We need a closed, fanless AC servo motor for machine-tool axes: 5.5 kW, 35.01 N m continuous at 1500 rpm, 87.53 N m peak and 3000 rpm at most. Our customers are small machine builders and retrofitters who order online, about 6,000 a year. Each motor travels alone in a carton, and a nicked shaft end comes straight back to us. The axes are level, so the motor needn't hold position when it's dead, but it must still know where it is after a power cut. It also has to turn smoothly at slow feed.

It goes onto existing machines. The flange is 180 mm square with four 13.5 mm holes on a 200 mm circle, and a 152.4 h7 pilot 8 mm high. The shaft end is 35 h6, reaches 79 mm from the mounting face, and takes a 10 mm key and an M12 end screw. Keep within 250 mm behind the mounting face, 170 mm above the shaft centre and 30.5 kg. The shaft sees 1764 N radially at the middle of its end and 588 N axially; I want 15,000 hours from the bearings at 1500 rpm under that. It's bolted to a thick metal plate in 40 °C air, with coolant splashing about, so IP65 with the plugs mated.

The drive is 220 V class three-phase, 40 A continuous and 100 A peak, and reads a 17-bit serial absolute encoder. Its cables end in M40 x 1.5 circular plugs, 4-pole for power with earth, 17-pole for the encoder, with a backup cell on the encoder cable. We have turning, milling, grinding, presswork, winding, balancing and test in house, and regular suppliers for castings, forgings, extrusions, mouldings, sintered parts, fabrications, heat treatment, coatings, magnets and the usual catalogue parts.

## Design

**What the shaft and the plate ask for**

35.01 N m at 1500 rpm (157 rad/s) is 5.5 kW. The flange, pilot, shaft end and plugs are given, so the freedom lies behind the mounting face: 250 mm of length, 170 mm of height and 30.5 kg.

The radial load acts 39.5 mm in front of the face. Bearings centred 10.5 and 156 mm behind it share it as 1764 × 195.5 / 145.5 = 2.37 kN in front and 0.61 kN behind. With no fan, the heat must leave through the frame and the mounting plate.

**Direct drive, not a smaller motor with a reducer**

A 2:1 reducer would halve the motor's torque to 17.5 N m, but the motor would have to run at 6000 rpm for 3000 at the output, and gears bring backlash into a feed axis. I drive the shaft directly.

The stator bore is 108 mm and the stack 105 mm long. Rated torque then needs a gap shear of 35.01 / (2π × 0.054² × 0.105) = 18 kPa, ordinary for a closed magnet motor. The rotor measures 106.8 mm over its band, which leaves 0.6 mm of air.

**Winding thick wire into closed slots**

Each of twelve coils has ten turns of 3.3 mm wire, and four coils in series make a phase. I estimate 0.95 N m/A, so rated torque takes 37 A, or 37 / 8.55 = 4.3 A/mm². At 3000 rpm the line voltage induced is about √3 × 0.95 × 314 / 3 = 172 V, inside the 220 V class before the winding's own drop under load, which is still to be worked out.

A one-piece stator would need slot mouths wide enough for a winding needle. Twelve loose teeth would give easy winding, but twelve joints would then decide the roundness of a 0.6 mm gap. I split the sheet the other way: a star of teeth joined at their tips by 0.6 mm bridges, and a separate yoke. Finished coils slide on from outside, and the yoke is pressed over dovetails. The bridges leak some magnet flux; a field calculation has to show that 0.95 N m/A holds with them.

Both stator sheets and the rotor sheet are 0.5 mm M400-50A, 210 of each per motor. That is 1.26 million a year of each kind, which pays for stamping dies.

**Smooth slow feed**

Twelve teeth and ten poles give 60 detents a turn, one every 6°. Three rows of magnets, each turned 2° from the last, spread over that period and largely cancel it. Three pairs of keyways in one rotor sheet set the stagger, so one die serves all packs.

At 3000 rpm each 32.3 g magnet pulls outward with 0.0323 × 0.0505 × 314² = 161 N. Ten in a row load the 35 × 0.4 mm band section to 1610 / 2π / 14 = 18 MPa, little for wound aramid, which breaks near 1300 MPa, even with about 100 MPa more from the rotor's growth when hot.

**An aluminium frame that must grip steel when hot**

The frame holds about 4 kg of aluminium. In iron it would be about 11 kg and take an estimated 26 kg motor to 33 kg, over the limit.

The housing is a 6063 extrusion, because its section is constant. A casting of this 120.5 mm length would gain 2.1 mm in wall at 1° of draft. The front shield's flange is solid and 16 mm thick, too thick for a pressure die, so it is gravity cast in A356. The web behind the pilot is 17 mm or more, to lead heat to the plate. The rear shield, cover and pedestal have thin walls and are pressure die cast in A380.

The stator is shrunk into the housing with 0.22 mm. Aluminium outgrows the stack by 0.002 mm/K, so the fit holds to about 110 °C at the top of the bore's H7. A yoke 0.06 mm small would leave only 0.12 mm there, and that is gone near 80 °C with both parts equally warm. I expect the housing at about 89 °C. The stator could then turn and tear its live leads, so the yoke may be up to 0.06 mm large but never small. That leaves at least 0.22 - 0.04 = 0.18 mm, enough to about 110 °C, but asks for closer stamping or a ground stack.

A housing at 89 °C also burns a hand, and there is no fan to cool it. A hot-surface sign therefore sticks on each side of the housing, and the instructions call for an open-mesh guard, fitted by the machine builder, wherever people can reach the motor.

A bearing seated straight in aluminium would loosen by 85 × 11.5e-6 × 65 = 0.06 mm. Both bearings therefore sit in C45 steel liners, shrunk in with 0.14 mm.

**Shaft and bearings**

At the 35 mm shoulder the radial load has a 29 mm lever: 51 N m, or 12 MPa in bending. Peak torque adds about 11 MPa of shear at the keyway. Even tripled for the notches they combine to 68 MPa, low against the 250 MPa or so that C45 bears in fatigue. The key carries 87.53 / 0.0175 = 5.0 kN over 46 × 3 mm in the hub, which is 36 MPa.

The front bearing is a sealed 6209, fixed by a circlip on the shaft and a retainer in the shield. With 588 N of pull and 200 N of preload its equivalent load is about 2.8 kN. Against a rating of 33.2 kN, that gives about 18,000 h at 1500 rpm.

The rear 6207 floats under a wave washer, since housing and shaft grow apart by about 0.1 mm when hot.

**Encoder and plugs inside 250 mm**

The bought absolute encoder sits on a 9 mm taper at the shaft's rear. A thin spring plate stops its body turning while it gives along and across the shaft. The cell on the cable keeps its turn count.

The cover ends at 225 mm. A socket pointing backwards would add 29.7 mm and reach 254.7, over the limit, so both sockets point up. The power socket stands on a pedestal whose height lets the 4.2 mm leads bend without kinking, and it ends 151 mm above the axis.

Three leads go down through a 13 × 44 mm window to screw terminals behind the coils. The window is short, so the wall round the stator stays closed but for its last 6 mm. The earth lead ends on an M6 screw in the pedestal. Copper links of about 8 mm² join the coils in two PPS trays, which bear soldering.

**Keeping coolant out**

O-rings seal the two spigots, and flat nitrile gaskets seal the pedestal, the cover and both sockets. Each gasket is 1.5 mm thick and squeezed to 1.2 mm by metal that seats beside it. That metal contact also earths the parts. An oil seal runs on the shaft at 7 m/s at top speed. Bonded washers close the screws that could lead water inwards.

**Order of assembly, and service**

The front shield gets its liner, bearing and retainer first, and the whole end is pressed onto the rotor. The housing is heated to 160 °C and takes the stator from the rear. A fixture then guides the rotor in from the front against the magnets' pull. The pedestal follows, its leads are screwed down while the rear is open, and the rear shield closes it. Oil seal, encoder and cover follow, then the label, the hot-surface signs, the output key and the shaft cap.

The encoder can be changed by taking off the cover, as its harness has a loop for that. Changing the front bearing means drawing the rotor, which is workshop work. An LDPE cap covers shaft end and key in the carton.

**Check against the brief**

- 35.01 N m continuous, fanless, 40 °C: to be tested. I estimate 37 A and a winding near 97 °C, on a thick metal plate only.
- 87.53 N m peak: to be tested; estimated 95 A of the 100 A.
- 3000 rpm and the 220 V supply: to be tested; I calculate 172 V induced.
- Shaft loads and 15,000 h: met in fatigue life, about 18,000 h at the front bearing; the life of its grease when hot is to be worked out with the maker and tested, and a hotter grade filled if it falls short.
- Flange, pilot, shaft end and both plugs: met, as given: 180 mm square, four 13.5 mm holes on 200 mm, pilot 152.4 h7 × 8 mm, shaft 35 h6 to 79 mm, M40 × 1.5 with 4 and 17 poles. The oil seal's boss stands 1 mm in front of the pilot, so the machine's bore must be open in the middle. I have yet to ask the buyer whether it is; if not, the boss must move back.
- Length and height: met, 225 and 151 mm.
- 30.5 kg: estimated 26 kg; to be weighed.
- Smooth slow feed: to be tested.
- 17 bits, and position after a power cut: met by the encoder and the cable's cell, but its serial protocol must still be matched to the drive's.
- IP65: to be tested.
- Carton: the cap covers the shaft end; padding still to be designed, drop test to come.
- 6,000 a year: dies, moulds and an extrusion suit it, but cycle times for 72,000 coils and for assembly are to be worked out; cost not worked out.

Still open: no thermometer in the winding, so only the drive's overload model guards it, and that can't feel poor cooling. A sensor must go into a coil, on spare pins of the encoder socket, unless the model is shown to be enough. There is no brake, so a dead shaft turns freely, which the level axes allow.

design.py (build123d, millimetres) builds the pieces and their assembly, and ends with product, the parts list, where each made piece names the folder of its shop programs. Its other words: bodies: what moves as one, the first standing still; joins: how the copies of a body hold; joints: a tree, each at 0 in the pose drawn; flexible: thin and springy; cables: drawn only; order: each copy with the way it comes from, and how far; show: about six seconds of the product at work; stands: false if it is held, hung or bolted down; mounted: what a wall, door or bench holds; part_of: the larger machine; in_place: wound, tied or threaded where it sits; yearly: how many are made in a year; spec: the ratings, loads, sizes and flows of such a product; drives: what moves each axis; tolerances: datums, sizes and fits that matter, by piece. Part 1 of 2:

FILE: design.py
"""AC servo motor, 180 flange: 5.5 kW, 35 N m at 1500 rpm, 12 teeth, 10 poles, absolute encoder.

Round pieces have their Z along the shaft. A size that ends in _Z is a station on that axis, measured back from the mounting face.
"""
import functools
import math

from build123d import *


# ---------------------------------------------------------------- frame
FRAME = 180
AXIS_HEIGHT = FRAME / 2
ARM = 61                            # half width of the four arms of the cross section
ARM_BEVEL, ARM_BLEND = (5, 3), 3    # along and into the flat; both edges are rounded
RECESS_R = 9                        # corner recess, room for the head of an M12 bolt
FLANGE_T, FLANGE_R = 16, 17
MOUNT_CIRCLE, MOUNT_HOLE = 200, 13.5        # the 180 frame's pattern, M12 bolts
PILOT_D, PILOT_H = 152.4, 8                 # 6 inch h7 pilot
TIE_AT = (77.5, 52)                 # one of the four M8 screws of each shield
TIE_HOLE, TIE_BORE, TIE_SEAT_Z = 9, 17, 8.5
TIE_THREAD, TIE_DRILL = 17, 21      # depths in the housing
HOUSING_Z = (24.5, 145)
GROOVES, GROOVE_W, GROOVE_DEPTH = (31, 38.5, 46), 5.4, 5.5
SPIGOT_D, SPIGOT_L = (168, 172), (4, 10)    # front and rear; the stator lies between the front seat's step and the rear spigot
SPIGOT_PLAY, CAVITY_R = 0.08, (81, 83)
SEAT_OPENS = 0.14                   # the stator's shrink fit opens the spigot seats and O-ring grooves to their size
ORING_CORD, ORING_GROOVE = 1.5, (1.2, 2)    # radial depth and width
DRAFT, STOCK = 1, 0.6               # die castings: degrees, and metal left for machining
GRAVITY_STOCK = 1.5
LEAD_IN = 0.5
GASKET_T, GASKET_GAP = 1.5, 1.2     # free and squeezed; nitrile of 50 Shore A
TIE_WASHERS = ((8.4, 15, 1.6), (8.1, 12.7, 2))      # under the rear heads: ISO 7092, and DIN 7980 pressed flat
BONDED_SEAL = (4.5, 7, 1)           # under the M4 heads of the retainer and the receptacles
LINER_GRIP, LINER_LEAD = 0.14, 7            # a bearing liner stays tight when its shield is hot; its tapered lead keeps the fit off the stiff floor
LINER_CLOSES = (0.08, 0.05)                 # the fit closes the bore of the front and of the rear liner to its bearing's size

# ---------------------------------------------------------------- front shield
FACE_STEPS = [(36.5, -9), (37.5, -6.5), (42, -6.5), (43, -4), (61.5, -4), (62.5, -6), (70, -6), (71, -PILOT_H)]     # radius, station
STEP_BLEND = 1.5
SEAL = (45, 62, 8)                  # DIN 3760 AS
SEAL_Z = FACE_STEPS[0][1]
SEAL_LIP_D = 60                     # ledge behind the oil seal
FRONT_BEARING, FRONT_BEARING_Z = (45, 85, 19), 1        # ISO 15, 6209
FRONT_LINER_D, FRONT_LINER_L = 92, 18.5
FRONT_RELIEF_D = 76                 # the shoulder meets the outer ring alone
FRONT_HUB_R, FRONT_WEB_Z = 53, 13   # the web is as thick as the flange, to which it leads the heat
FRONT_PARTING_Z = 2
RETAINER_Z, RETAINER_T = FRONT_BEARING_Z + FRONT_BEARING[2], 4
FRONT_HUB_Z = RETAINER_Z - 0.1      # the outer ring stands proud, so the retainer grips it before it seats
RETAINER_CIRCLE, RETAINER_BORE, RETAINER_SEAT_Z = 103, 7.5, 5
RETAINER_OPENING, RETAINER_LOBE_R = 68, 4
DOWEL, DOWEL_CIRCLE, DOWEL_DEPTH = (3, 8), 99, 4.5      # ISO 2338; two place the retainer
DOWEL_SEAT = 2.98                                       # reamed undersize, so that an m6 pin is a press fit in the aluminium

# ---------------------------------------------------------------- rear shield and cover
REAR_FACE_Z, REAR_WALL, REAR_SEAT_Z = 158, 3, 151
DRUM_R, DRUM_Z, DRUM_T = (85, 81), 169.5, 5     # room for links and terminals behind the arms; its floor carries the bearing
POCKET_FROM, POCKET_WALL, POCKET_Z = 20, 2.5, 149       # cored pockets in the arms' corners
NOTCH_FROM, NOTCH_R = 36.5, 85.5    # notches for the rear screw heads
REAR_BEARING, REAR_BEARING_Z = (35, 72, 17), 147.5      # ISO 15, 6207
LINER_D, LINER_Z = 80, (146, 167.5)
REAR_HUB_R, REAR_HOLE_D = 44, 24
LEAD_NOTCH = 44                     # degrees of the spigot, under the window
FIN_PITCH, FINS, FIN_W, FIN_R, FIN_Z = 15, 5, 3, (52.5, 68, 73.5), 183     # three fans of fins behind the shield
COVER_Z, COVER_R, COVER_WALL = (172, 225), 46, 3.5
COVER_SEAT_Z = COVER_Z[0] - GASKET_GAP
COVER_RIB_PITCH, COVER_RIBS, COVER_RIB_R, COVER_RIB_W, COVER_RIB_Z = 360 / 27, 21, 50, 3.6, 222.5
COVER_CIRCLE, LUG_R, LUG_T, BOSS_D, BOSS_Z = 109, 5.5, 5, 9, 159.5
COVER_THREAD, POST_THREAD = (8.5, 10), (5.6, 6.4)       # thread and hole depths
COVER_SPIGOT_R, COVER_SPIGOT_Z = (39, 42.3), 174.5
COVER_SEAT_W, COVER_GASKET_W = 8, 3
TOWER_W, TOWER_TOP, TOWER_WALL = 54, 64, 6              # the cover's seat for the encoder receptacle

# ---------------------------------------------------------------- pedestal and receptacles
POWER_Z, SIGNAL_Z = 120, 199
PEDESTAL_W, PEDESTAL_H, PEDESTAL_R = 53.5, 30.5, 5
PEDESTAL_WALL, PEDESTAL_BACK = 4, 5.5                   # the rear wall is thicker, so that the gasket stays on the housing
GASKET_END = HOUSING_Z[1] - 0.5 - POWER_Z
FOOT_W, FOOT_T, FOOT_BLEND, FOOT_SCREWS, FOOT_SPOT = 73, 2.6, 2, (31, 62), 7.5
FOOT_THREAD, FOOT_DRILL = 7.3, 8.4
FACED_W = 100                                           # of the housing's top
WINDOW_Z, WINDOW_W, WINDOW_R = (128, 141), 44, 5.5      # lead window; it is short, so that the wall round the stator stays closed but for the last 6 mm
EARTH_AT, EARTH_BOSS_R, EARTH_THREAD = (-16.5, -16.5, 7.5), 6, (12, 13.5)       # M6, from below, in a front corner of the pedestal
SOCKET_FLANGE, SOCKET_FLANGE_T, SOCKET_SCREWS = 50.8, 3.2, 39.7
SOCKET_D, SOCKET_H, SOCKET_BACK = 40, 26.5, (36, 5)
SOCKET_HOLE, SOCKET_THREAD = 37, (7.6, 8.8)             # the opening under a receptacle; thread and hole depths of its screws
SOCKET_BOSS_R, SOCKET_BOSS_H = 3.5, 10.5                # in the pedestal the screws stand outside the gasket, so their holes end blind in bosses
SOCKET_GASKET, SOCKET_RECESS = (38, 45.5), 47           # the flange seats on bare metal round this recess
EAR_W, EAR_RECESS_W = 7.5, 9.5                          # in the cover they go through the roof, so gasket and recess have an ear round each
TOWER_ROOF, TOWER_VAULT = 7, (32, 2.5)                  # the roof under those screws; how wide and deep it is cored out between them
POWER_PIN_D, POWER_PIN_R, SIGNAL_PIN_D = 3.6, 9, 1.6
INSERT_D, INSERT_TOP = (32, 34), 10                     # behind and above its step
PIN_BACK = 10                                           # solder cups end this far under the flange
LEAD_D, RING_LUG_T, BARREL_D, BARREL_L = 4.2, 1, 5.6, 6         # 6 mm2 in FEP, with DIN 46234 ring lugs
RING_LUGS = {5: (5.3, 10, 15), 6: (6.5, 11, 16)}                # hole, ring, and reach to the barrel's mouth
SPRING_WASHER, TOOTHED_WASHER = (5.3, 10, 0.5), (6.4, 11, 0.7)  # DIN 137 and DIN 6798, pressed flat
LABEL, LABEL_Z = (40, 90, 0.2), 62
HOT_SIGN = (26, 0.2)                # from its middle to a corner, and thickness; it fits between the grooves of the housing's side

# ---------------------------------------------------------------- stator
TEETH, FIRST_TOOTH = 12, -15
SHEET, SHEETS = 0.5, 210
CORE_STEEL = "electrical steel M400-50A"        # stator and rotor; the strip comes insulated with bonding varnish
STACK = SHEET * SHEETS
STACK_Z = (29, 29 + STACK)
STATOR_D, BORE_D = 171, 108
STATOR_GRIP = 0.22                  # the aluminium outgrows the stack by 0.002 a kelvin: tight to 110 C even at the top of its H7
TOOTH_W, TIP_X = 19.5, 55.5
BRIDGE_W, BRIDGE_T = 5, 0.6         # joins two tooth tips, and shuts the slot toward the rotor
DOVETAIL, DOVETAIL_GRIP = (10, 12, 2.5), 0.02       # neck, end, depth
FILM, FILM_PROUD, FILM_LAP = 0.25, 2.5, (66.5, 72)  # slot liner; its ends overlap between these radii
WIRE_D, WIRE_PITCH, LAYER_TURNS = 3.3, 3.4, (6, 4)              # bare, and over the enamel
ROW_X = TIP_X + FILM + WIRE_PITCH / 2
LAYER_Y = [TOOTH_W / 2 + FILM + WIRE_PITCH * (0.5 + k * math.sin(math.pi / 3)) for k in (0, 1)]     # the second layer lies in the furrows of the first
SLOT_END = TIP_X + LAYER_TURNS[0] * WIRE_PITCH + 2 * FILM
HEAD_R, CROSSOVER = 5.2, (0.8, -3)  # where the wire climbs onto the second layer, it bulges outward: how far, and where across the tooth
HEAD_H = [FILM_PROUD + HEAD_R + k * WIRE_PITCH for k in (0, 1)]
CHEEK_T, CHEEK_W, CHEEK_H, SADDLE_WALL = 1.3, (27, 9), (13, 8.5), 2     # inner and outer
TRAY_R, TRAY_T, TRAY_RIMS = (45.5, 76.5), 1.5, (3.5, 2)         # rims of the lower and the upper tray
TRAY_Z = [STACK_Z[1] + CHEEK_H[0] + k * (TRAY_T + TRAY_RIMS[0]) for k in (0, 1)]
TRAY_HOLE, TRAY_RIB = (3.7, 5), (7, 1)                          # a funnel for each tail; the rib between two neighbours
BAR_T, BAR_W, LANES = 1.5, 5.5, (50, 67.5)                      # copper links of 8 mm2, on an inner and an outer lane
EYE_D, EYE_HOLE, TAIL_PROUD = 6.5, 3.5, 1.5
TERMINAL_AT, TERMINAL_D, LUG_SPLAY = (67, 26), 15, 15           # radius, and angle from its tooth
CLINCH = (8.7, 2, 6.4, 0.9)                                     # M5 nut: body and its height, shank and its length
LEAD_TEETH, LINKED_TEETH, STAR_TEETH = (0, 8, 4), (1, 9, 5), (6, 2, 10)     # U, V, W

# ---------------------------------------------------------------- rotor
SHAFT_D, SHAFT_L, KEY_ANGLE = 35, 79, 60
KEY, KEY_DEPTH, KEYWAY_L = (10, 8, 56), 5, 63       # DIN 6885; it lies 7 behind the tip, so a hub is guided before it meets the key
KEYWAY_W = KEY[0] - 0.02                    # N9
END_THREAD = (12, 25, 31)                   # DIN 332 DS: M12, thread and hole depth
SHOULDER_Z = SEAL_Z - 1.5                   # a hub on the shoulder runs clear of the seal's turned boss
CLIP_GROOVE, CLIP_T = (42.5, 1.85), 1.75    # DIN 471
JOURNAL_GRIP, JOURNAL_K5 = 0.01, (0.002, 0.013)     # as drawn, and the limits of k5
COLLAR_D, SEAT_D, SEAT_GRIP = 55, 50, 0.05
REAR_SHOULDER_D, STUB_D, STUB_Z = 42, 20, 174
TAPER_D, TAPER_Z, TAPER = 9, (176, 188), 1 / 10         # the encoder's 9 mm 1:10 taper
TAPER_THREAD, CENTRES = (4, 10, 13), (14, 5)            # mouths of the two centre holes
CORE_D, POLES, PACKS, STAGGER = 96, 10, 3, 2
CORE_KEY, CORE_KEY_DEPTH, CORE_KEYS = (8, 7, 100), 4, (0, 180)      # DIN 6885; two, which balance each other
PACK_TURN = 3 * 360 / POLES + STAGGER                   # between the three pairs of keyways of a lamination
MAGNET_T, MAGNET_EDGE, MAGNET_W, MAGNET_RIB = 5, 3.5, 27, 2.4
BAND_T = 0.4
RING_D, RING_T, RING_HOLES = 106, 4, (10, 5, 84)        # balance holes: count, size, circle
RING_BORE = SEAT_D - 0.03                               # stays tight when the brass is hot
CAP_WALL, CAP_HOOD, CAP_BRIM_D, CAP_BLEND, CAP_DRAFT = 1.2, (14, 26), 57, 4, 0.5
CAP_GRIP = 0.4                                          # at the tip, where the hood springs open
CAP_Z = (-SHAFT_L - CAP_WALL, SHOULDER_Z - 0.5)

# ---------------------------------------------------------------- encoder
ENCODER_D, ENCODER_Z = 56, (177, 207)
ENCODER_CIRCLE, ENCODER_BOSS_H, TAB_THREAD = 40, 1, (7, 9)      # its two M3 bosses: thread and hole depths
HUB_D, HUB_Z, HUB_WEB_Z = 15, (177.5, 192), 189
FLEXURE_T, FLEXURE_R, FLEXURE_RING, FLEXURE_PAD, POST_D = 0.3, 34, (25, 29.5), 7, 8
FLEXURE_LEG, FLEXURE_WEB = (1.5, 18), 30        # width, and reach from the screw; the web keeps the ring round
FLEXURE_Z = ENCODER_Z[0] - ENCODER_BOSS_H - FLEXURE_T
PLUG, PLUG_Z, PLUG_PITCH = (10, 6.5, 3.1), 201.5, 1.25          # 7 poles, half sunk in the encoder's side
CLIP, CLIP_SLOT, CLIP_Y = (13, 8, 3.6), (9.4, 1.2), 15          # the harness's clip on the encoder's back


# ================================================================ helpers
def polar(radius, degrees):
    return radius * math.cos(math.radians(degrees)), radius * math.sin(math.radians(degrees))


def turned(point, degrees):
    c, s = polar(1, degrees)
    return point[0] * c - point[1] * s, point[0] * s + point[1] * c


def slope(depth, degrees=DRAFT):
    return depth * math.tan(math.radians(degrees))


def level(z):
    return Plane.XY.offset(z)


def section(*points):
    """Half of a round piece's section, as radius and station."""
    with BuildSketch(Plane.XZ) as half:
        Polygon(*points, align=None)
    return half.sketch


def corners(sketch):
    """The vertices at which a sketch's outline has a kink."""
    found = []
    for wire in sketch.wires():
        edges = wire.order_edges()
        found += [after @ 0 for before, after in zip(edges[-1:] + edges, edges) if (before % 1).get_angle(after % 0) > 5]
    return [v for v in sketch.vertices() if any((Vector(v) - point).length < 0.001 for point in found)]


def blade(angle, root, tip):
    """A radial rib between two rectangles, each given as inner radius, outer radius, width and station."""
    with BuildPart() as rib:
        for inner, outer, width, z in (root, tip):
            with BuildSketch(level(z).rotated((0, 0, angle))):
                with Locations(((inner + outer) / 2, 0)):
                    Rectangle(outer - inner, width)
        loft(ruled=True)
    return rib.part


QUARTERS = (0, 90, 180, 270)
TIES = [turned(TIE_AT, a) for a in QUARTERS]
MOUNTS = [polar(MOUNT_CIRCLE / 2, 45 + a) for a in QUARTERS]
RETAINER_SCREWS = [polar(RETAINER_CIRCLE / 2, a) for a in (90, 210, 330)]
COVER_SCREWS = [polar(COVER_CIRCLE / 2, 45 + a) for a in QUARTERS]
FLEXURE_EARS = [polar(FLEXURE_R, a) for a in (0, 180)]
FLEXURE_TABS = [polar(ENCODER_CIRCLE / 2, a) for a in (90, 270)]
SOCKET_HOLES = [turned((SOCKET_SCREWS / 2, SOCKET_SCREWS / 2), a) for a in QUARTERS]
FOOT_HOLES = [(sx * FOOT_SCREWS[0] / 2, sy * FOOT_SCREWS[1] / 2) for sx, sy in ((1, 1), (-1, 1), (-1, -1), (1, -1))]
DOWELS = [polar(DOWEL_CIRCLE / 2, a) for a in (30, 150)]
POWER_PINS = [polar(POWER_PIN_R, a) for a in (0, 270, 180, 90)]     # U, V, W, earth
SIGNAL_PINS = [polar(11.5, 15 + 30 * k) for k in range(12)] + [polar(5, 72 * k) for k in range(5)]
TOOTH_ANGLES = [FIRST_TOOTH + 360 / TEETH * k for k in range(TEETH)]
HALF_SLOT = 180 / TEETH


def cross_section():
    """The frame's cross: four bevelled arms, with a recess behind each mounting hole."""
    flat, (along, into) = FRAME / 2, ARM_BEVEL
    quarter = [(flat, ARM - along), (flat - into, ARM), (ARM, ARM), (ARM, flat - into), (ARM - along, flat)]
    with BuildSketch() as cross:
        Polygon(*[turned(p, a) for a in QUARTERS for p in quarter], align=None)
        fillet(cross.vertices().sort_by_distance((0, 0, 0))[4:], ARM_BLEND)
        fillet(cross.vertices().sort_by_distance((0, 0, 0))[:4], RECESS_R)
    return cross.sketch


def keyhole(inset=0.0, top=TOWER_TOP, corner=3):
    """The outline of the rear cover: a round body with a tower for the receptacle."""
    with BuildSketch() as outline:
        Circle(COVER_R - inset)
        with Locations((0, top / 2)):
            RectangleRounded(TOWER_W - 2 * inset, top, corner)
    return outline.sketch


def cover_lugs():
    with BuildSketch() as lugs:
        with PolarLocations(COVER_CIRCLE / 2 - LUG_R / 2, 4, 45):
            SlotOverall(3 * LUG_R + 1, 2 * LUG_R)
        with PolarLocations(COVER_R, 4, 45):
            Rectangle(6, 2 * LUG_R)
    return lugs.sketch


# ================================================================ frame
@functools.cache
def front_shield_casting():
    """Cast in a gravity die, as the solid flange is too thick for a pressure die. The die parts just behind the mounting face."""
    stock, cavity_r = GRAVITY_STOCK, CAVITY_R[0]
    back, hub_top, shoulder, boss = HOUSING_Z[0] + stock, FRONT_HUB_Z + stock, FRONT_BEARING_Z + stock, SEAL_Z - stock
    spigot_end, seat_r, seal_r = back + SPIGOT_L[0], FRONT_LINER_D / 2 - stock, SEAL_LIP_D / 2 - stock
    with BuildPart() as casting:
        with BuildSketch(level(FRONT_PARTING_Z)) as flange:
            RectangleRounded(FRAME, FRAME, FLANGE_R)
        extrude(amount=FLANGE_T - FRONT_PARTING_Z, taper=DRAFT)
        extrude(flange.sketch, amount=-FRONT_PARTING_Z - stock, taper=DRAFT)
        fillet(casting.edges().group_by(Axis.Z)[0], 3)
        extrude(level(FRONT_PARTING_Z) * cross_section(), amount=back - FRONT_PARTING_Z, taper=DRAFT)
        # pilot with the stepped centre, and the spigot
        with BuildSketch(Plane.XZ) as pilot:
            Polygon((0, 0), (0, boss), (FACE_STEPS[0][0] - 0.6, boss), *FACE_STEPS[1:], (PILOT_D / 2 + stock - 0.5, -PILOT_H), (PILOT_D / 2 + stock, 0), align=None)
            fillet([v for v in pilot.vertices() if any(math.dist((v.X, v.Y), step) < 0.01 for step in FACE_STEPS)], STEP_BLEND)
        revolve(axis=Axis.Z)
        revolve(section((0, back), (SPIGOT_D[0] / 2 + stock, back), (SPIGOT_D[0] / 2 + stock - 0.3, spigot_end), (0, spigot_end)), Axis.Z)
        # room for the coil heads
        with BuildSketch(Plane.XZ) as room:
            Polygon((0, spigot_end), (0, hub_top), (FRONT_HUB_R - 0.3, hub_top), (FRONT_HUB_R, FRONT_WEB_Z), (cavity_r - 0.6, FRONT_WEB_Z), (cavity_r, spigot_end), align=None)
            fillet(room.vertices().group_by(Axis.Y)[0], 2)
        revolve(axis=Axis.Z, mode=Mode.SUBTRACT)
        with Locations(*[(x, y, FRONT_WEB_Z) for x, y in RETAINER_SCREWS]):
            Cone(RETAINER_LOBE_R + 0.2, RETAINER_LOBE_R - 0.1, hub_top - FRONT_WEB_Z, align=(Align.CENTER, Align.CENTER, Align.MIN))
        revolve(section((0, boss), (seal_r + 0.4, boss), (seal_r, FRONT_PARTING_Z), (seal_r + 0.1, shoulder), (seat_r - 0.7, shoulder), (seat_r, hub_top), (0, hub_top)),
                Axis.Z, mode=Mode.SUBTRACT)
    return casting.part


def front_bore():
    """From the inside: the liner's seat H7, the bearing's shoulder, and the ledge behind the oil seal."""
    seat_r = FRONT_LINER_D / 2
    return [(seat_r + LEAD_IN, FRONT_HUB_Z), (seat_r, FRONT_HUB_Z - LEAD_IN), (seat_r, FRONT_BEARING_Z), (FRONT_RELIEF_D / 2, FRONT_BEARING_Z),
            (FRONT_RELIEF_D / 2 - 0.5, FRONT_BEARING_Z - 0.5), (SEAL_LIP_D / 2, FRONT_BEARING_Z - 0.5), (SEAL_LIP_D / 2, SEAL_Z + SEAL[2])]


def make_front_shield():
    outside, spigot_r, spigot_end = FRAME, (SPIGOT_D[0] - SPIGOT_PLAY) / 2, HOUSING_Z[0] + SPIGOT_L[0]
    pilot_r = PILOT_D / 2 - 0.01
    with BuildPart() as shield:
        add(front_shield_casting())
        # the seal's boss, mounting face and pilot
        split(bisect_by=level(SEAL_Z))
        revolve(section((pilot_r - 1, -PILOT_H - LEAD_IN), (pilot_r, -PILOT_H + LEAD_IN), (pilot_r, 0), (outside, 0), (outside, -PILOT_H - LEAD_IN)), Axis.Z, mode=Mode.SUBTRACT)
        # joint face and spigot
        revolve(section((CAVITY_R[0] - 2, spigot_end), (spigot_r - LEAD_IN, spigot_end), (spigot_r, spigot_end - LEAD_IN), (spigot_r, HOUSING_Z[0]), (outside, HOUSING_Z[0]),
                        (outside, spigot_end + 3), (CAVITY_R[0] - 2, spigot_end + 3)), Axis.Z, mode=Mode.SUBTRACT)
        # hub face, liner's seat, and the 62 H8 seat of the oil seal
        revolve(section((0, FRONT_HUB_Z + 3), (60, FRONT_HUB_Z + 3), (60, FRONT_HUB_Z), *front_bore(), (SEAL[1] / 2, SEAL_Z + SEAL[2]), (SEAL[1] / 2, SEAL_Z + LEAD_IN),
                        (SEAL[1] / 2 + LEAD_IN, SEAL_Z), (0, SEAL_Z)), Axis.Z, mode=Mode.SUBTRACT)
        with Locations(*[(x, y, FRONT_HUB_Z) for x, y in DOWELS]):
            Hole(DOWEL_SEAT / 2, DOWEL_DEPTH + 0.5)
        with Locations(Plane((0, 0, 0), z_dir=(0, 0, -1), x_dir=(1, 0, 0))):
            with Locations(*[(x, -y) for x, y in MOUNTS]):
                Hole(MOUNT_HOLE / 2, FLANGE_T)
            with Locations(*[(x, -y) for x, y in TIES]):
                CounterBoreHole(TIE_HOLE / 2, TIE_BORE / 2, TIE_SEAT_Z, HOUSING_Z[0])
            with Locations(*[(x, -y) for x, y in RETAINER_SCREWS]):
                CounterBoreHole(4.5 / 2, RETAINER_BORE / 2, RETAINER_SEAT_Z, FRONT_HUB_Z)
    return shield.part


def housing_profile():
    """The extruded section, without its bore."""
    with BuildSketch() as profile:
        add(cross_section())
        with Locations(*[(side * FRAME / 2, up * z) for side in (1, -1) for up in (1, -1) for z in GROOVES]):
            RectangleRounded(2 * GROOVE_DEPTH, GROOVE_W, 1, mode=Mode.SUBTRACT)
    return profile.sketch


def housing_bore():
    """From the rear: O-ring groove, spigot seat, lead-in, stator seat H7, shoulder, front spigot seat, O-ring groove."""
    (front, rear), (depth, width) = HOUSING_Z, ORING_GROOVE
    (small, large), seat, lead_in = ((d - SEAT_OPENS) / 2 for d in SPIGOT_D), STATOR_D / 2, rear - SPIGOT_L[1]
    return [(large + depth + 0.3, rear), (large + depth, rear - 0.3), (large + depth, rear - width), (large + 0.3, rear - width), (large, rear - width - 0.3), (large, lead_in),
            (seat, STACK_Z[1]), (seat, STACK_Z[0]), (small, STACK_Z[0]), (small, front + width), (small + depth, front + width), (small + depth, front + 0.3), (small + depth + 0.3, front)]


def tapped_hole(d, thread, drill, core):
    """A blind tapped hole that goes down from the origin: thread, core hole and drill point."""
    with BuildPart() as hole:
        revolve(section((0, 0), (d / 2, 0), (d / 2, -thread), (core / 2, -thread), (core / 2, -drill), (0, -drill - slope(core / 2, 20))), Axis.Z)
    return hole.part


def make_housing():
    """As it leaves the lathe: the shields' spigots have their play once the stator is shrunk in."""
    front, rear = HOUSING_Z
    top = Plane((0, FRAME / 2, 0), x_dir=(0, 0, 1), z_dir=(0, 1, 0))       # x: station, y: across
    tie_hole, foot_hole = tapped_hole(8, TIE_THREAD, TIE_DRILL, 6.8), tapped_hole(4, FOOT_THREAD, FOOT_DRILL, 3.3)
    with BuildPart() as housing:
        extrude(level(front) * housing_profile(), amount=rear - front)
        revolve(section((0, rear), *housing_bore(), (0, front)), Axis.Z, mode=Mode.SUBTRACT)
        with Locations(*[(x, y, rear) for x, y in TIES], *[Location((x, y, front), (180, 0, 0)) for x, y in TIES]):
            add(tie_hole, mode=Mode.SUBTRACT)
        with BuildSketch(top):
            with Locations((sum(WINDOW_Z) / 2, 0)):
                RectangleRounded(WINDOW_Z[1] - WINDOW_Z[0], WINDOW_W, WINDOW_R)
        extrude(amount=-10, mode=Mode.SUBTRACT)
        with Locations(*[top.location * Pos(POWER_Z + x, y) for x, y in FOOT_HOLES]):
            add(foot_hole, mode=Mode.SUBTRACT)
    return housing.part


@functools.cache
def rear_shield_casting():
    joint, seat = HOUSING_Z[1] - STOCK, COVER_SEAT_Z + STOCK
    spigot_end, floor, cavity_r = joint - SPIGOT_L[1], DRUM_Z - DRUM_T, CAVITY_R[1]
    bore_r = LINER_D / 2 - STOCK / 2
    with BuildPart() as casting:
        extrude(level(joint) * cross_section(), amount=REAR_FACE_Z - joint, taper=DRAFT)
        fillet(casting.edges().group_by(Axis.Z)[-1], 2)
        # notches for the screw heads
        with BuildSketch(level(REAR_SEAT_Z)):
            with PolarLocations(0, 4):
                with Locations((ARM + 1, NOTCH_FROM)):
                    Rectangle(35, 30, align=(Align.MIN, Align.MIN))
            Circle(NOTCH_R, mode=Mode.SUBTRACT)
        extrude(amount=REAR_FACE_Z - REAR_SEAT_Z, taper=-3 * DRAFT, mode=Mode.SUBTRACT)
        # pockets that keep the rim's walls even
        with BuildSketch(level(REAR_FACE_Z)) as pockets:
            with PolarLocations(0, 4):
                with Locations((ARM + 5, POCKET_WALL - ARM)):
                    RectangleRounded(FRAME / 2 - POCKET_WALL - ARM - 5, ARM - POCKET_WALL - POCKET_FROM, 5, align=(Align.MIN, Align.MIN))
                with Locations((ARM + 5, POCKET_FROM)):
                    Rectangle(FRAME / 2 - POCKET_WALL - ARM - 5, NOTCH_FROM - POCKET_WALL - POCKET_FROM, align=(Align.MIN, Align.MIN))
            Circle(DRUM_R[0] + 0.5, mode=Mode.SUBTRACT)
            fillet(corners(pockets), 1.5)
        extrude(amount=POCKET_Z - REAR_FACE_Z, taper=3 * DRAFT, mode=Mode.SUBTRACT)
        fillet(casting.edges(Select.LAST).group_by(Axis.Z)[0], 0.8)
        # spigot, notched for the leads, and the drum
        revolve(section((0, joint), (SPIGOT_D[1] / 2 + STOCK, joint), (SPIGOT_D[1] / 2 + STOCK / 2, spigot_end), (0, spigot_end)), Axis.Z)
        notch, ramp = WINDOW_Z[1], SPIGOT_D[1] / 2 - 0.7
        with BuildPart(mode=Mode.PRIVATE) as gap:
            revolve(Rot(0, 0, 90 - LEAD_NOTCH / 2) * section((ramp - 4, spigot_end), (ramp + 2, spigot_end), (ramp + 2, notch), (ramp, notch), (ramp - 4, joint)), Axis.Z, LEAD_NOTCH)
            draft([face for face in gap.faces().filter_by(GeomType.PLANE) if abs(face.normal_at().Z) < 0.1], level(joint), -10 * DRAFT)
        add(gap.part, mode=Mode.SUBTRACT)
        with BuildSketch(Plane.XZ) as drum:
            Polygon((0, REAR_FACE_Z), (DRUM_R[0], REAR_FACE_Z), (DRUM_R[1], DRUM_Z), (0, DRUM_Z), align=None)
            fillet(drum.vertices().group_by(Axis.Y)[-1].sort_by(Axis.X)[-1], REAR_WALL)
        revolve(axis=Axis.Z)
        # seat of the cover, with its screw bosses, spigot and the flexure's posts
        with BuildSketch(level(seat)):
            add(keyhole())
            with PolarLocations(COVER_CIRCLE / 2, 4, 45):
                Circle(BOSS_D / 2)
                Rectangle(COVER_CIRCLE / 2 - COVER_R + 1, REAR_WALL - 0.5, align=(Align.MAX, Align.CENTER))
        extrude(amount=DRUM_Z - seat, taper=-1.5 * DRAFT)
        with Locations(*[(x, y, seat) for x, y in COVER_SCREWS]):
            Cone(BOSS_D / 2, BOSS_D / 2 - 0.1, GASKET_GAP, align=(Align.CENTER, Align.CENTER, Align.MIN))
        with BuildSketch(level(seat)):
            add(keyhole(COVER_WALL + 0.5, TOWER_TOP - TOWER_WALL, 2))
            Circle(COVER_R - 1, mode=Mode.SUBTRACT)
        extrude(amount=DRUM_Z - seat, taper=3 * DRAFT, mode=Mode.SUBTRACT)
        inner, outer = COVER_SPIGOT_R
        revolve(section((inner - 0.3, seat), (outer + STOCK, seat), (outer + STOCK / 2, COVER_SPIGOT_Z), (inner, COVER_SPIGOT_Z)), Axis.Z)
        with Locations(*[(x, y, seat) for x, y in FLEXURE_EARS]):
            Cone(POST_D / 2 + 0.3, POST_D / 2, FLEXURE_Z + STOCK - seat, align=(Align.CENTER, Align.CENTER, Align.MIN))
        # cooling fins
        foot, tip, root = FIN_R
        add([blade(middle + FIN_PITCH * (k - FINS // 2), (foot - 0.6, root, FIN_W, DRUM_Z), (foot, tip, FIN_W - 0.8, FIN_Z)) for middle in (0, 180, 270) for k in range(FINS)])
        # room for the links, and the cored bore
        hub_end = LINER_Z[0] - STOCK
        revolve(section((0, spigot_end), (cavity_r, spigot_end), (cavity_r - 0.7, REAR_FACE_Z - REAR_WALL), (DRUM_R[1] - REAR_WALL, floor), (REAR_HUB_R + 2, floor), (REAR_HUB_R + 0.5, floor - 1.5),
                        (REAR_HUB_R, hub_end), (bore_r, hub_end), (bore_r - 0.8, LINER_Z[1] - STOCK), (REAR_HOLE_D / 2 + 0.3, LINER_Z[1] - STOCK), (REAR_HOLE_D / 2, seat), (0, seat)),
                Axis.Z, mode=Mode.SUBTRACT)
        with Locations(*[(x, y, (joint + REAR_SEAT_Z) / 2) for x, y in TIES]):
            Cone(TIE_HOLE / 2 - 0.25, TIE_HOLE / 2 - 0.7, REAR_SEAT_Z - joint, mode=Mode.SUBTRACT)
        # the cover's screw bosses go on under the floor, and are cored
        with Locations(*[(x, y, floor) for x, y in COVER_SCREWS]):
            Cone(BOSS_D / 2 - 1, BOSS_D / 2 - 0.5, floor - BOSS_Z, align=(Align.CENTER, Align.CENTER, Align.MAX))
        with Locations(*[(x, y, seat + GASKET_GAP) for x, y in COVER_SCREWS]):
            Cone(1.25, 1.55, COVER_THREAD[1], align=(Align.CENTER, Align.CENTER, Align.MAX), mode=Mode.SUBTRACT)
    return casting.part


def make_rear_shield():
    outside, spigot_r, spigot_end = FRAME, (SPIGOT_D[1] - SPIGOT_PLAY) / 2, HOUSING_Z[1] - SPIGOT_L[1]
    cover_hole = tapped_hole(4, *COVER_THREAD, 3.3)
    with BuildPart() as shield:
        add(rear_shield_casting())
        # joint face and spigot
        revolve(section((CAVITY_R[1] - 2, spigot_end), (spigot_r - LEAD_IN, spigot_end), (spigot_r, spigot_end + LEAD_IN), (spigot_r, HOUSING_Z[1]), (outside, HOUSING_Z[1]),
                        (outside, spigot_end - 1), (CAVITY_R[1] - 2, spigot_end - 1)), Axis.Z, mode=Mode.SUBTRACT)
        # hub face and the liner's seat H7
        revolve(section((0, LINER_Z[0] - 1), (REAR_HUB_R + 2, LINER_Z[0] - 1), (REAR_HUB_R + 2, LINER_Z[0]), (LINER_D / 2 + LEAD_IN, LINER_Z[0]), (LINER_D / 2, LINER_Z[0] + LEAD_IN),
                        (LINER_D / 2, LINER_Z[1]), (0, LINER_Z[1])), Axis.Z, mode=Mode.SUBTRACT)
        # gasket face, spigot and posts; the cover seats on the bosses, which sets the gasket's squeeze
        with BuildSketch(level(COVER_SEAT_Z)):
            add(keyhole(-1, TOWER_TOP + 1))
            Circle(COVER_SPIGOT_R[1] + COVER_SEAT_W)
            Circle(COVER_SPIGOT_R[1], mode=Mode.SUBTRACT)
        extrude(amount=COVER_SPIGOT_Z - COVER_SEAT_Z, mode=Mode.SUBTRACT)
        with Locations(*[(x, y, FLEXURE_Z) for x, y in FLEXURE_EARS]):
            Cylinder(POST_D / 2 + 0.5, 1, align=(Align.CENTER, Align.CENTER, Align.MIN), mode=Mode.SUBTRACT)
            add(tapped_hole(3, *POST_THREAD, 2.5), mode=Mode.SUBTRACT)
        with Locations(*[(x, y, COVER_Z[0]) for x, y in COVER_SCREWS]):
            Cylinder(BOSS_D / 2 + 0.5, 1, align=(Align.CENTER, Align.CENTER, Align.MIN), mode=Mode.SUBTRACT)
            add(cover_hole, mode=Mode.SUBTRACT)
        with Locations(*[(x, y, REAR_SEAT_Z) for x, y in TIES]):
            Hole(TIE_HOLE / 2, REAR_SEAT_Z - HOUSING_Z[1])
    return shield.part


def liner_radii(bearing, seat):
    return (bearing[1] + LINER_CLOSES[(FRONT_BEARING, REAR_BEARING).index(bearing)]) / 2, (seat + LINER_GRIP) / 2


def make_liner(bearing, seat, length):
    """A steel bearing seat, which keeps its size when the aluminium is hot; the bearing enters at z = 0."""
    inner, outer = liner_radii(bearing, seat)
    with BuildPart() as liner:
        revolve(section((inner + LEAD_IN, 0), (outer, 0), (outer, length - LINER_LEAD), (outer - LEAD_IN, length), (inner, length), (inner, LEAD_IN)), Axis.Z)
    return liner.part


def make_front_liner():
    return make_liner(FRONT_BEARING, FRONT_LINER_D, FRONT_LINER_L)


def make_bearing_liner():
    return make_liner(REAR_BEARING, LINER_D, LINER_Z[1] - LINER_Z[0])


def make_bearing_retainer():
    """Lies on two dowels, and clamps the front bearing's outer ring."""
    with BuildPart() as retainer:
        with BuildSketch() as plate:
            Circle(FRONT_HUB_R)
            with Locations(*RETAINER_SCREWS):
                Circle(RETAINER_LOBE_R)
            fillet(corners(plate), RETAINER_T / 2)
            Circle(RETAINER_OPENING / 2, mode=Mode.SUBTRACT)
            with Locations(*RETAINER_SCREWS):
                Circle(4 / 2, mode=Mode.SUBTRACT)
            with Locations(*DOWELS):
                Circle((DOWEL[0] + 0.2) / 2, mode=Mode.SUBTRACT)
        extrude(amount=RETAINER_T)
    return retainer.part


def cover_room():
    with BuildSketch() as room:
        add(keyhole(COVER_WALL, TOWER_TOP - TOWER_ROOF, 3))
        with Locations((0, TOWER_TOP - TOWER_ROOF)):
            Trapezoid(*TOWER_VAULT, 45, align=(Align.CENTER, Align.MIN))
        fillet([v for v in corners(room) if v.Y > COVER_R], 3)
    return room.sketch


@functools.cache
def rear_cover_casting():
    rim, end = COVER_Z[0] - STOCK, COVER_Z[1]
    with BuildPart() as casting:
        extrude(level(rim) * keyhole(top=TOWER_TOP + slope(end - rim) + STOCK / 2), amount=end - rim, taper=DRAFT)
        fillet(casting.edges().group_by(Axis.Z)[-1], 1.5)
        shrink = slope(COVER_RIB_Z - rim)
        add([blade(-90 + COVER_RIB_PITCH * (k - COVER_RIBS // 2), (COVER_R - 2, COVER_RIB_R, COVER_RIB_W, rim), (COVER_R - 2, COVER_RIB_R - shrink, COVER_RIB_W - 2 * shrink, COVER_RIB_Z))
             for k in range(COVER_RIBS)])
        fillet([edge for edge in casting.edges(Select.NEW) if edge.length > (end - rim) / 2], 0.6)
        extrude(level(rim) * cover_lugs(), amount=LUG_T + STOCK, taper=2 * DRAFT)
        extrude(level(rim) * cover_room(), amount=end - 3 - rim, taper=1.5 * DRAFT, mode=Mode.SUBTRACT)
        fillet(casting.edges(Select.LAST).group_by(Axis.Z)[-1], 1)
    return casting.part


def eared(d, width):
    """A disc with an ear round each of a receptacle's screws."""
    with BuildSketch() as outline:
        Circle(d / 2)
        for angle in (45, 135):
            SlotCenterToCenter(2 * math.hypot(*SOCKET_HOLES[0]), width, rotation=angle)
    return outline.sketch


def make_rear_cover():
    tower = Plane((0, TOWER_TOP, SIGNAL_Z), x_dir=(0, 0, 1), z_dir=(0, 1, 0))
    with BuildPart() as cover:
        add(rear_cover_casting())
        split(bisect_by=level(COVER_Z[0]))
        split(bisect_by=tower, keep=Keep.BOTTOM)
        with Locations(tower):
            Hole(SOCKET_HOLE / 2, TOWER_ROOF + 2)
            with Locations(*SOCKET_HOLES):
                Hole(4 / 2, TOWER_ROOF + 2)
        extrude(tower * eared(SOCKET_RECESS, EAR_RECESS_W), amount=-GASKET_GAP, mode=Mode.SUBTRACT)
        with Locations(*[(x, y, COVER_Z[0] + LUG_T) for x, y in COVER_SCREWS]):
            Hole(4.5 / 2, LUG_T)
    return cover.part


def pedestal_room():
    with BuildSketch() as room:
        with Locations(((PEDESTAL_WALL - PEDESTAL_BACK) / 2, 0)):
            RectangleRounded(PEDESTAL_W - PEDESTAL_WALL - PEDESTAL_BACK, PEDESTAL_W - 2 * PEDESTAL_WALL, 4)
    return room.sketch


@functools.cache
def pedestal_casting():
    sole, ceiling, (earth_x, earth_y, earth_z) = -GASKET_GAP - STOCK, PEDESTAL_H - TOWER_WALL, EARTH_AT
    with BuildPart() as casting:
        with BuildSketch(level(sole)):
            RectangleRounded(PEDESTAL_W, FOOT_W, PEDESTAL_R)
        extrude(amount=FOOT_T - sole, taper=DRAFT)
        fillet(casting.edges().group_by(Axis.Z)[-1], 1)
        with BuildSketch(level(sole)):
            RectangleRounded(PEDESTAL_W, PEDESTAL_W, PEDESTAL_R)
        extrude(amount=PEDESTAL_H + STOCK - sole, taper=DRAFT)
        # blend between each ear and the wall
        with BuildSketch(Plane.YZ):
            with Locations((0, FOOT_T)):
                Rectangle(2 * (PEDESTAL_W / 2 - slope(FOOT_T + FOOT_BLEND - sole) + FOOT_BLEND), FOOT_BLEND, align=(Align.CENTER, Align.MIN))
                with Locations(*[(side * (PEDESTAL_W / 2 - slope(FOOT_T + FOOT_BLEND - sole) + FOOT_BLEND), FOOT_BLEND) for side in (1, -1)]):
                    Circle(FOOT_BLEND, mode=Mode.SUBTRACT)
        extrude(amount=PEDESTAL_W / 2 - PEDESTAL_R, both=True)
        extrude(level(sole) * pedestal_room(), amount=ceiling - sole, taper=2 * DRAFT, mode=Mode.SUBTRACT)
        fillet(casting.edges(Select.LAST).group_by(Axis.Z)[-1], 0.8)
        # earth boss
        with BuildSketch(level(earth_z)):
            with Locations((earth_x + EARTH_BOSS_R, earth_y + EARTH_BOSS_R)):
                RectangleRounded(2.4 * EARTH_BOSS_R, 2.4 * EARTH_BOSS_R, EARTH_BOSS_R, align=(Align.MAX, Align.MAX))
        extrude(amount=ceiling - earth_z, taper=-2 * DRAFT)
        with Locations(EARTH_AT):
            Cone(EARTH_BOSS_R - 1, EARTH_BOSS_R - 0.5, STOCK, align=(Align.CENTER, Align.CENTER, Align.MAX))
        with Locations((earth_x, earth_y, earth_z - STOCK)):
            Cone(2.4, 2, EARTH_THREAD[1] + STOCK, align=(Align.CENTER, Align.CENTER, Align.MIN), mode=Mode.SUBTRACT)
        # bosses in the other three corners, under the receptacle's screws; all four holes are cored
        with BuildSketch(level(PEDESTAL_H - SOCKET_BOSS_H)):
            with PolarLocations(0, 3, -90, 270):
                with Locations((SOCKET_SCREWS / 2 - SOCKET_BOSS_R, SOCKET_SCREWS / 2 - SOCKET_BOSS_R)):
                    RectangleRounded(2.6 * SOCKET_BOSS_R, 2.6 * SOCKET_BOSS_R, SOCKET_BOSS_R, align=(Align.MIN, Align.MIN))
        extrude(amount=SOCKET_BOSS_H - TOWER_WALL, taper=-2 * DRAFT)
        with Locations(*[(x, y, PEDESTAL_H + STOCK) for x, y in SOCKET_HOLES]):
            Cone(1.3, 1.55, SOCKET_THREAD[1] + STOCK, align=(Align.CENTER, Align.CENTER, Align.MAX), mode=Mode.SUBTRACT)
        with Locations((0, 0, ceiling)):
            Cone(SOCKET_HOLE / 2, SOCKET_HOLE / 2 + 0.3, TOWER_WALL + STOCK, align=(Align.CENTER, Align.CENTER, Align.MIN), mode=Mode.SUBTRACT)
    return casting.part


def make_pedestal():
    """Its ears seat on the housing, clear of the rear shield; the channel between them sets the gasket's squeeze."""
    with BuildPart() as pedestal:
        add(pedestal_casting())
        split(bisect_by=level(-GASKET_GAP))
        with BuildSketch():
            Rectangle(FOOT_W, PEDESTAL_W)
            with Locations((GASKET_END, 0)):
                Rectangle(PEDESTAL_R, FOOT_W, align=(Align.MIN, Align.CENTER))
        extrude(amount=-GASKET_GAP, mode=Mode.SUBTRACT)
        split(bisect_by=level(PEDESTAL_H), keep=Keep.BOTTOM)
        with Locations((0, 0, PEDESTAL_H)):
            Hole(SOCKET_RECESS / 2, GASKET_GAP)
            with Locations(*SOCKET_HOLES):
                add(tapped_hole(4, *SOCKET_THREAD, 3.3), mode=Mode.SUBTRACT)
        with Locations(*[(x, y, FOOT_T + FOOT_BLEND) for x, y in FOOT_HOLES]):
            CounterBoreHole(4.5 / 2, FOOT_SPOT / 2, FOOT_BLEND, FOOT_BLEND + FOOT_T + GASKET_GAP)
        with Locations(Location(EARTH_AT, (180, 0, 0))):
            Cylinder(EARTH_BOSS_R - 0.4, STOCK, align=(Align.CENTER, Align.CENTER, Align.MIN), mode=Mode.SUBTRACT)
            add(tapped_hole(6, *EARTH_THREAD, 5), mode=Mode.SUBTRACT)
    return pedestal.part


def make_pedestal_gasket():
    width = PEDESTAL_W - 1
    with BuildPart() as gasket:
        with BuildSketch():
            with Locations((GASKET_END, 0)):
                RectangleRounded(GASKET_END + width / 2, width, PEDESTAL_R, align=(Align.MAX, Align.CENTER))
            add(pedestal_room(), mode=Mode.SUBTRACT)
        extrude(amount=GASKET_T)
    return gasket.part


def make_receptacle_gasket():
    """Lies in a recess, whose depth sets its squeeze."""
    return make_ring(*SOCKET_GASKET, GASKET_T)


def make_tower_gasket():
    """Under the encoder receptacle: it also closes round the screws, whose threads lead inside."""
    inside, outside = SOCKET_GASKET
    with BuildPart() as gasket:
        with BuildSketch() as sheet:
            add(eared(outside, EAR_W))
            fillet(corners(sheet), 1)
            Circle(inside / 2, mode=Mode.SUBTRACT)
            with Locations(*SOCKET_HOLES):
                Circle(4.3 / 2, mode=Mode.SUBTRACT)
        extrude(amount=GASKET_T)
    return gasket.part


def make_cover_gasket():
    with BuildPart() as gasket:
        with BuildSketch():
            add(keyhole(COVER_WALL - COVER_GASKET_W, TOWER_TOP - 1))
            add(keyhole(COVER_WALL, TOWER_TOP - 1 - COVER_GASKET_W, 2), mode=Mode.SUBTRACT)
        extrude(amount=GASKET_T)
    return gasket.part


def make_label():
    with BuildPart() as label:
        with BuildSketch():
            RectangleRounded(*LABEL[:2], 2)
        extrude(amount=LABEL[2])
    return label.part


# ================================================================ stator
def half_slot(inset=0.0, lap=0.0):
    """The room for one coil side, beside a tooth that lies along X: its corners from the slot's middle round tip, flank and yoke to the middle again."""
    last_wire = Vector(SLOT_END - FILM - WIRE_PITCH / 2, LAYER_Y[0])
    facet = last_wire.dot(Vector(polar(1, 30))) + WIRE_PITCH / 2 + FILM      # the yoke follows the ends of both layers
    walls = [(90 + HALF_SLOT, 0), (180, -TIP_X), (270, -TOOTH_W / 2), (0, SLOT_END), (30, facet), (90 + HALF_SLOT, -lap)]     # outward direction, distance
    points = []
    for (first, near), (second, far) in zip(walls, walls[1:]):
        c, s = polar(1, second - first)
        points.append(turned((near - inset, (far - inset - (near - inset) * c) / s), first))
    return points


def dovetail(grip=0.0):
    """One side of the joint between a tooth and the yoke."""
    neck, end, depth = DOVETAIL
    return [(SLOT_END + grip, neck / 2 + grip), (SLOT_END + depth + grip, end / 2 + grip)]


def all_teeth(side):
    """A closed outline from the points on one side of a tooth, which run outward."""
    return [turned(p, angle) for angle in TOOTH_ANGLES for p in (*[(x, -y) for x, y in side], *reversed(side))]


def make_tooth_lamination():
    """Twelve teeth that hang together at their tips, so that finished coils go on from outside."""
    c, s = polar(1, HALF_SLOT)
    bridge, lip = turned((BORE_D / 2 + BRIDGE_T, -BRIDGE_W / 2), HALF_SLOT), (TIP_X, (TIP_X * s - BRIDGE_W / 2) / c)
    with BuildPart() as lamination:
        with BuildSketch() as star:
            Polygon(*all_teeth([bridge, lip, (TIP_X, TOOTH_W / 2), (SLOT_END + DOVETAIL_GRIP, TOOTH_W / 2), *dovetail(DOVETAIL_GRIP)]), align=None)
            fillet([v for v in star.vertices() if any(abs(Vector(v).length - math.hypot(*p)) < 0.01 for p in (bridge, *dovetail(DOVETAIL_GRIP)))], SHEET / 2)
            Circle(BORE_D / 2, mode=Mode.SUBTRACT)
        extrude(amount=SHEET)
    return lamination.part


def make_yoke_lamination():
    """Pressed over the dovetails of the wound teeth."""
    knee, middle = half_slot()[3:]
    outline = all_teeth([middle, knee, *dovetail()])
    with BuildPart() as lamination:
        with BuildSketch() as ring:
            Circle((STATOR_D + STATOR_GRIP) / 2)
            Polygon(*[p for k, p in enumerate(outline) if k % 8], align=None, mode=Mode.SUBTRACT)
            fillet([v for v in ring.vertices() if any(abs(Vector(v).length - math.hypot(*p)) < 0.01 for p in dovetail())], SHEET / 2)
        extrude(amount=SHEET)
    return lamination.part


def liner_fold():
    """The middle of the film, from one end round a coil side to the other."""
    inset, lap = FILM / 2, FILM + 0.03
    (inner, outer), points = FILM_LAP, half_slot(inset, lap)
    return [turned((outer, -inset), HALF_SLOT), *points, turned((inner, -inset - lap), HALF_SLOT)]


def make_slot_liner():
    """Wraps one coil side all round: one film toward the iron, two between neighbouring coils."""
    with BuildPart() as liner:
        with BuildSketch(level(-STACK / 2 - FILM_PROUD)):
            with BuildLine():
                FilletPolyline(*liner_fold(), radius=1.5 * FILM)
            trace(line_width=FILM)
        extrude(amount=STACK + 2 * FILM_PROUD)
    return liner.part


def make_tooth_cap():
    """Carries a coil's head between two cheeks. The inner one shields it from the rotor and the retainer; the outer one passes through the yoke's dovetail."""
    inner, outer, height = TIP_X - CHEEK_T, SLOT_END - 0.1, HEAD_H[0] - WIRE_PITCH / 2
    with BuildPart() as cap:
        with BuildSketch(Plane.YZ.offset(inner + CHEEK_T / 2)) as saddle:
            Trapezoid(TOOTH_W - 0.1, height, 90 - DRAFT, align=(Align.CENTER, Align.MIN))
            fillet(saddle.vertices().group_by(Axis.Y)[-1], HEAD_R - WIRE_PITCH / 2)
        extrude(amount=outer - inner - CHEEK_T / 2 - 0.1)
        for x, width, high in zip((inner, outer - 0.2), CHEEK_W, CHEEK_H):
            with BuildSketch():
                with Locations((x, 0)):
                    Rectangle(CHEEK_T, width, align=(Align.MIN, Align.CENTER))
            extrude(amount=high, taper=DRAFT / 2)
        with BuildSketch():
            with Locations(((inner + outer) / 2, 0)):
                RectangleRounded(outer - inner - 2 * SADDLE_WALL, TOOTH_W - 2 * SADDLE_WALL, 1)
        extrude(amount=height - SADDLE_WALL, taper=2 * DRAFT, mode=Mode.SUBTRACT)
    return cap.part


def coil_turns():
    """Row, distance from the tooth's middle and head height of each turn: six outward on the tooth, four back on top of them."""
    first, second = LAYER_TURNS
    return [*[(ROW_X + WIRE_PITCH * k, LAYER_Y[0], HEAD_H[0]) for k in range(first)], *[(ROW_X + WIRE_PITCH * (first - 1.5 - k), LAYER_Y[1], HEAD_H[1]) for k in range(second)]]


START, FINISH = coil_turns()[0][:2], (coil_turns()[-1][0], -LAYER_Y[1])     # a coil's two tails

def coil_corners():
    """The wire changes its row at the rear head. It starts above the upper tray and ends above the lower one."""
    finish_z, start_z = (z + TRAY_T + BAR_T + TAIL_PROUD - STACK_Z[0] for z in TRAY_Z)
    points, turns = [(*START, start_z)], coil_turns()
    for (x, y, head), after in zip(turns, [*turns[1:], None]):
        points += [(x, y, -head), (x, -y, -head)]
        if after:
            climb = [(x + CROSSOVER[0], CROSSOVER[1], STACK + after[2])] if after[2] > head else []
            points += [(x, -y, STACK + head), *climb, (*after[:2], STACK + after[2])]
    return [*points, (*FINISH, finish_z)]


def make_coil():
    """Wound on a former, outside the stator."""
    with BuildPart() as coil:
        with BuildLine() as wire:
            FilletPolyline(*coil_corners(), radius=HEAD_R)
        with BuildSketch(Plane(coil_corners()[0])):
            Circle(WIRE_D / 2)
        sweep(path=wire.line)
    return coil.part


def bearing_of(point, tooth=0):
    """Radius and angle of a coil's tail on that tooth, counted from tooth 0."""
    return math.hypot(*point), math.degrees(math.atan2(point[1], point[0])) + 2 * HALF_SLOT * tooth


def make_link(runs, eyes, terminal=None):
    """A copper strip along runs of radius and angle: round the axis where the radius stays, else straight. Each eye takes a coil's tail."""
    with BuildPart() as link:
        with BuildSketch() as strip:
            for run in runs:
                for (radius, angle), (next_radius, next_angle) in zip(run, run[1:]):
                    if radius == next_radius:
                        SlotArc(CenterArc((0, 0), radius, angle, next_angle - angle, mode=Mode.PRIVATE), BAR_W)
                    else:
                        SlotArc(Line(polar(radius, angle), polar(next_radius, next_angle), mode=Mode.PRIVATE), BAR_W)
            with Locations(*[polar(*eye) for eye in eyes]):
                Circle(EYE_D / 2)
            if terminal:
                with Locations(polar(*terminal)):
                    Circle(TERMINAL_D / 2)
            fillet(corners(strip), BAR_T / 2)
        extrude(amount=BAR_T)
        with Locations(*[polar(*eye) for eye in eyes]):
            Hole(EYE_HOLE / 2)
        if terminal:
            with Locations(polar(*terminal)):
                Hole(CLINCH[2] / 2)
    return link.part


def make_coil_jumper():
    """Puts two neighbouring coils in series; it passes outside the tail between them."""
    first, second = bearing_of(FINISH), bearing_of(FINISH, 1)
    return make_link([[first, (LANES[1], first[1] + 6), (LANES[1], second[1] - 4), second]], [first, second])


def make_star_bar():
    eyes = [bearing_of(START, tooth - min(STAR_TEETH)) for tooth in sorted(STAR_TEETH)]
    return make_link([[eyes[0], (LANES[0], eyes[0][1]), (LANES[0], eyes[2][1]), eyes[2]], [(LANES[0], eyes[1][1]), eyes[1]]], eyes)


def make_phase_link():
    """Leads a phase on to its pair of coils on the far side. It changes from the outer lane to the inner one, so that the three lie in one plane."""
    first, last = bearing_of(START), bearing_of(START, TEETH // 2)
    crossing, (inner, outer), slant = bearing_of(START, 2.5)[1], LANES, 6
    return make_link([[first, (outer, first[1] + slant), (outer, crossing - slant), (inner, crossing + slant), (inner, last[1] - slant), last]], [first, last])


def make_terminal():
    """Carries a clinch nut, to which a lead's lug is screwed."""
    return make_link([[bearing_of(START), TERMINAL_AT]], [bearing_of(START)], TERMINAL_AT)


def make_tray(rim, tails):
    """Carries one level of links. Its rims stand between them and the shield."""
    (inner, outer), (small, large) = TRAY_R, TRAY_HOLE
    top, lean = TRAY_T + rim, slope(TRAY_T + rim)
    with BuildPart() as tray:
        with BuildSketch(Plane.XZ) as half:
            Polygon((inner, 0), (outer, 0), (outer - lean, top), (outer - TRAY_T + lean, top), (outer - TRAY_T, TRAY_T), (inner + TRAY_T, TRAY_T), (inner + TRAY_T - lean, top),
                    (inner + lean, top), align=None)
            fillet(half.vertices().group_by(Axis.Y)[1], 0.25)
        revolve(axis=Axis.Z)
        with Locations(*[turned(tail, angle) for angle in TOOTH_ANGLES for tail in tails]):
            Cone(large / 2, small / 2, TRAY_T, align=(Align.CENTER, Align.CENTER, Align.MIN), mode=Mode.SUBTRACT)
    return tray.part


def make_lower_tray():
    """For the jumpers and the star bar; a rib parts the two tails that leave each slot."""
    start, finish = Vector(START), Vector(turned(FINISH, 2 * HALF_SLOT))
    between = Pos((start + finish) / 2) * Rot(0, 0, 90 + bearing_of(tuple(finish - start)[:2])[1])
    with BuildPart() as tray:
        add(make_tray(TRAY_RIMS[0], (START, FINISH)))
        with BuildSketch(level(TRAY_T)):
            with Locations(*[Rot(0, 0, angle) * between for angle in TOOTH_ANGLES]):
                Rectangle(*TRAY_RIB)
        extrude(amount=TRAY_RIMS[0], taper=DRAFT)
    return tray.part


def make_upper_tray():
    """For the phase links and the terminals, whose nuts it holds."""
    with BuildPart() as tray:
        add(make_tray(TRAY_RIMS[1], (START,)))
        with Locations(*[turned(polar(*TERMINAL_AT), TOOTH_ANGLES[tooth]) for tooth in LEAD_TEETH]):
            Cone(CLINCH[0] / 2 + 0.3, CLINCH[0] / 2 + 0.2, TRAY_T, align=(Align.CENTER, Align.CENTER, Align.MIN), mode=Mode.SUBTRACT)
    return tray.part


# ================================================================ rotor
def shaft_front():
    """Radius and station from the tip to the collar: h6 shaft end, then the k5 journal that also carries the oil seal."""
    end_r, journal_r = SHAFT_D / 2, (FRONT_BEARING[0] + JOURNAL_GRIP) / 2
    return [(end_r - 1, -SHAFT_L), (end_r, 1 - SHAFT_L), (end_r, SHOULDER_Z), (journal_r - LEAD_IN, SHOULDER_Z), (journal_r, SHOULDER_Z + 1), (journal_r, RETAINER_Z), (COLLAR_D / 2, RETAINER_Z)]


def shaft_rear():
    """Radius and station from the encoder's taper to the collar."""
    journal_r, seat_r = (REAR_BEARING[0] + JOURNAL_GRIP) / 2, (SEAT_D + SEAT_GRIP) / 2
    journal_end, seat_end, collar = REAR_BEARING_Z + REAR_BEARING[2] + 1, STACK_Z[1] + RING_T + 2, STACK_Z[0] - RING_T
    return [(taper_r(TAPER_Z[1]), TAPER_Z[1]), (TAPER_D / 2, TAPER_Z[0]), (TAPER_D / 2, STUB_Z), (STUB_D / 2 - LEAD_IN, STUB_Z), (STUB_D / 2, STUB_Z - LEAD_IN), (STUB_D / 2, journal_end),
            (journal_r - LEAD_IN, journal_end), (journal_r, journal_end - 1), (journal_r, REAR_BEARING_Z), (REAR_SHOULDER_D / 2, REAR_BEARING_Z), (REAR_SHOULDER_D / 2, seat_end),
            (seat_r - LEAD_IN, seat_end), (seat_r, seat_end - 1.5), (seat_r, collar), (COLLAR_D / 2, collar)]


def taper_r(z):
    return (TAPER_D - (z - TAPER_Z[0]) * TAPER) / 2


def make_shaft():
    groove_r, groove_z = CLIP_GROOVE[0] / 2, FRONT_BEARING_Z - CLIP_GROOVE[1]
    with BuildPart() as shaft:
        revolve(section((0, -SHAFT_L), *shaft_front(), *reversed(shaft_rear()), (0, TAPER_Z[1])), Axis.Z)
        revolve(section((groove_r, groove_z), (COLLAR_D / 2, groove_z), (COLLAR_D / 2, FRONT_BEARING_Z), (groove_r, FRONT_BEARING_Z)), Axis.Z, mode=Mode.SUBTRACT)
        # keyways: the output's is open at the tip
        core_keyways = [(angle, SEAT_D / 2 - CORE_KEY_DEPTH, CORE_KEY[0], CORE_KEY[2], sum(STACK_Z) / 2) for angle in CORE_KEYS]
        for angle, floor, width, length, middle in ((0, SHAFT_D / 2 - KEY_DEPTH, KEYWAY_W, 2 * KEYWAY_L, -SHAFT_L), *core_keyways):
            with BuildSketch(Plane.YZ.rotated((0, 0, angle)).offset(floor)):
                with Locations((0, middle)):
                    SlotOverall(length, width, rotation=90)
            extrude(amount=KEY_DEPTH + 1, mode=Mode.SUBTRACT)
        # tapped centre holes
        for place, (d, thread, drill), core, mouth in ((Location((0, 0, -SHAFT_L), (180, 0, 0)), END_THREAD, 10.2, CENTRES[0]), (Pos(0, 0, TAPER_Z[1]), TAPER_THREAD, 3.3, CENTRES[1])):
            with Locations(place):
                add(tapped_hole(d, thread, drill, core), mode=Mode.SUBTRACT)
                Cone(0, mouth / 2, slope(mouth / 2, 60), align=(Align.CENTER, Align.CENTER, Align.MAX), mode=Mode.SUBTRACT)
    return shaft.part


def make_rotor_lamination():
    """Ribs place the magnets; each pack sits on another of the three pairs of keyways, which staggers the rows."""
    with BuildPart() as lamination:
        with BuildSketch():
            Circle(CORE_D / 2)
            with PolarLocations(CORE_D / 2, POLES, 180 / POLES):
                RectangleRounded(2, MAGNET_RIB, 0.3)
            Circle(SEAT_D / 2, mode=Mode.SUBTRACT)
            with Locations(*[Rot(0, 0, PACK_TURN * k + angle) * Pos(SEAT_D / 2, 0) for k in range(PACKS) for angle in CORE_KEYS]):
                RectangleRounded(2 * (CORE_KEY[1] - CORE_KEY_DEPTH + 0.3), CORE_KEY[0] + 0.04, 0.3, mode=Mode.SUBTRACT)
        extrude(amount=SHEET)
    return lamination.part
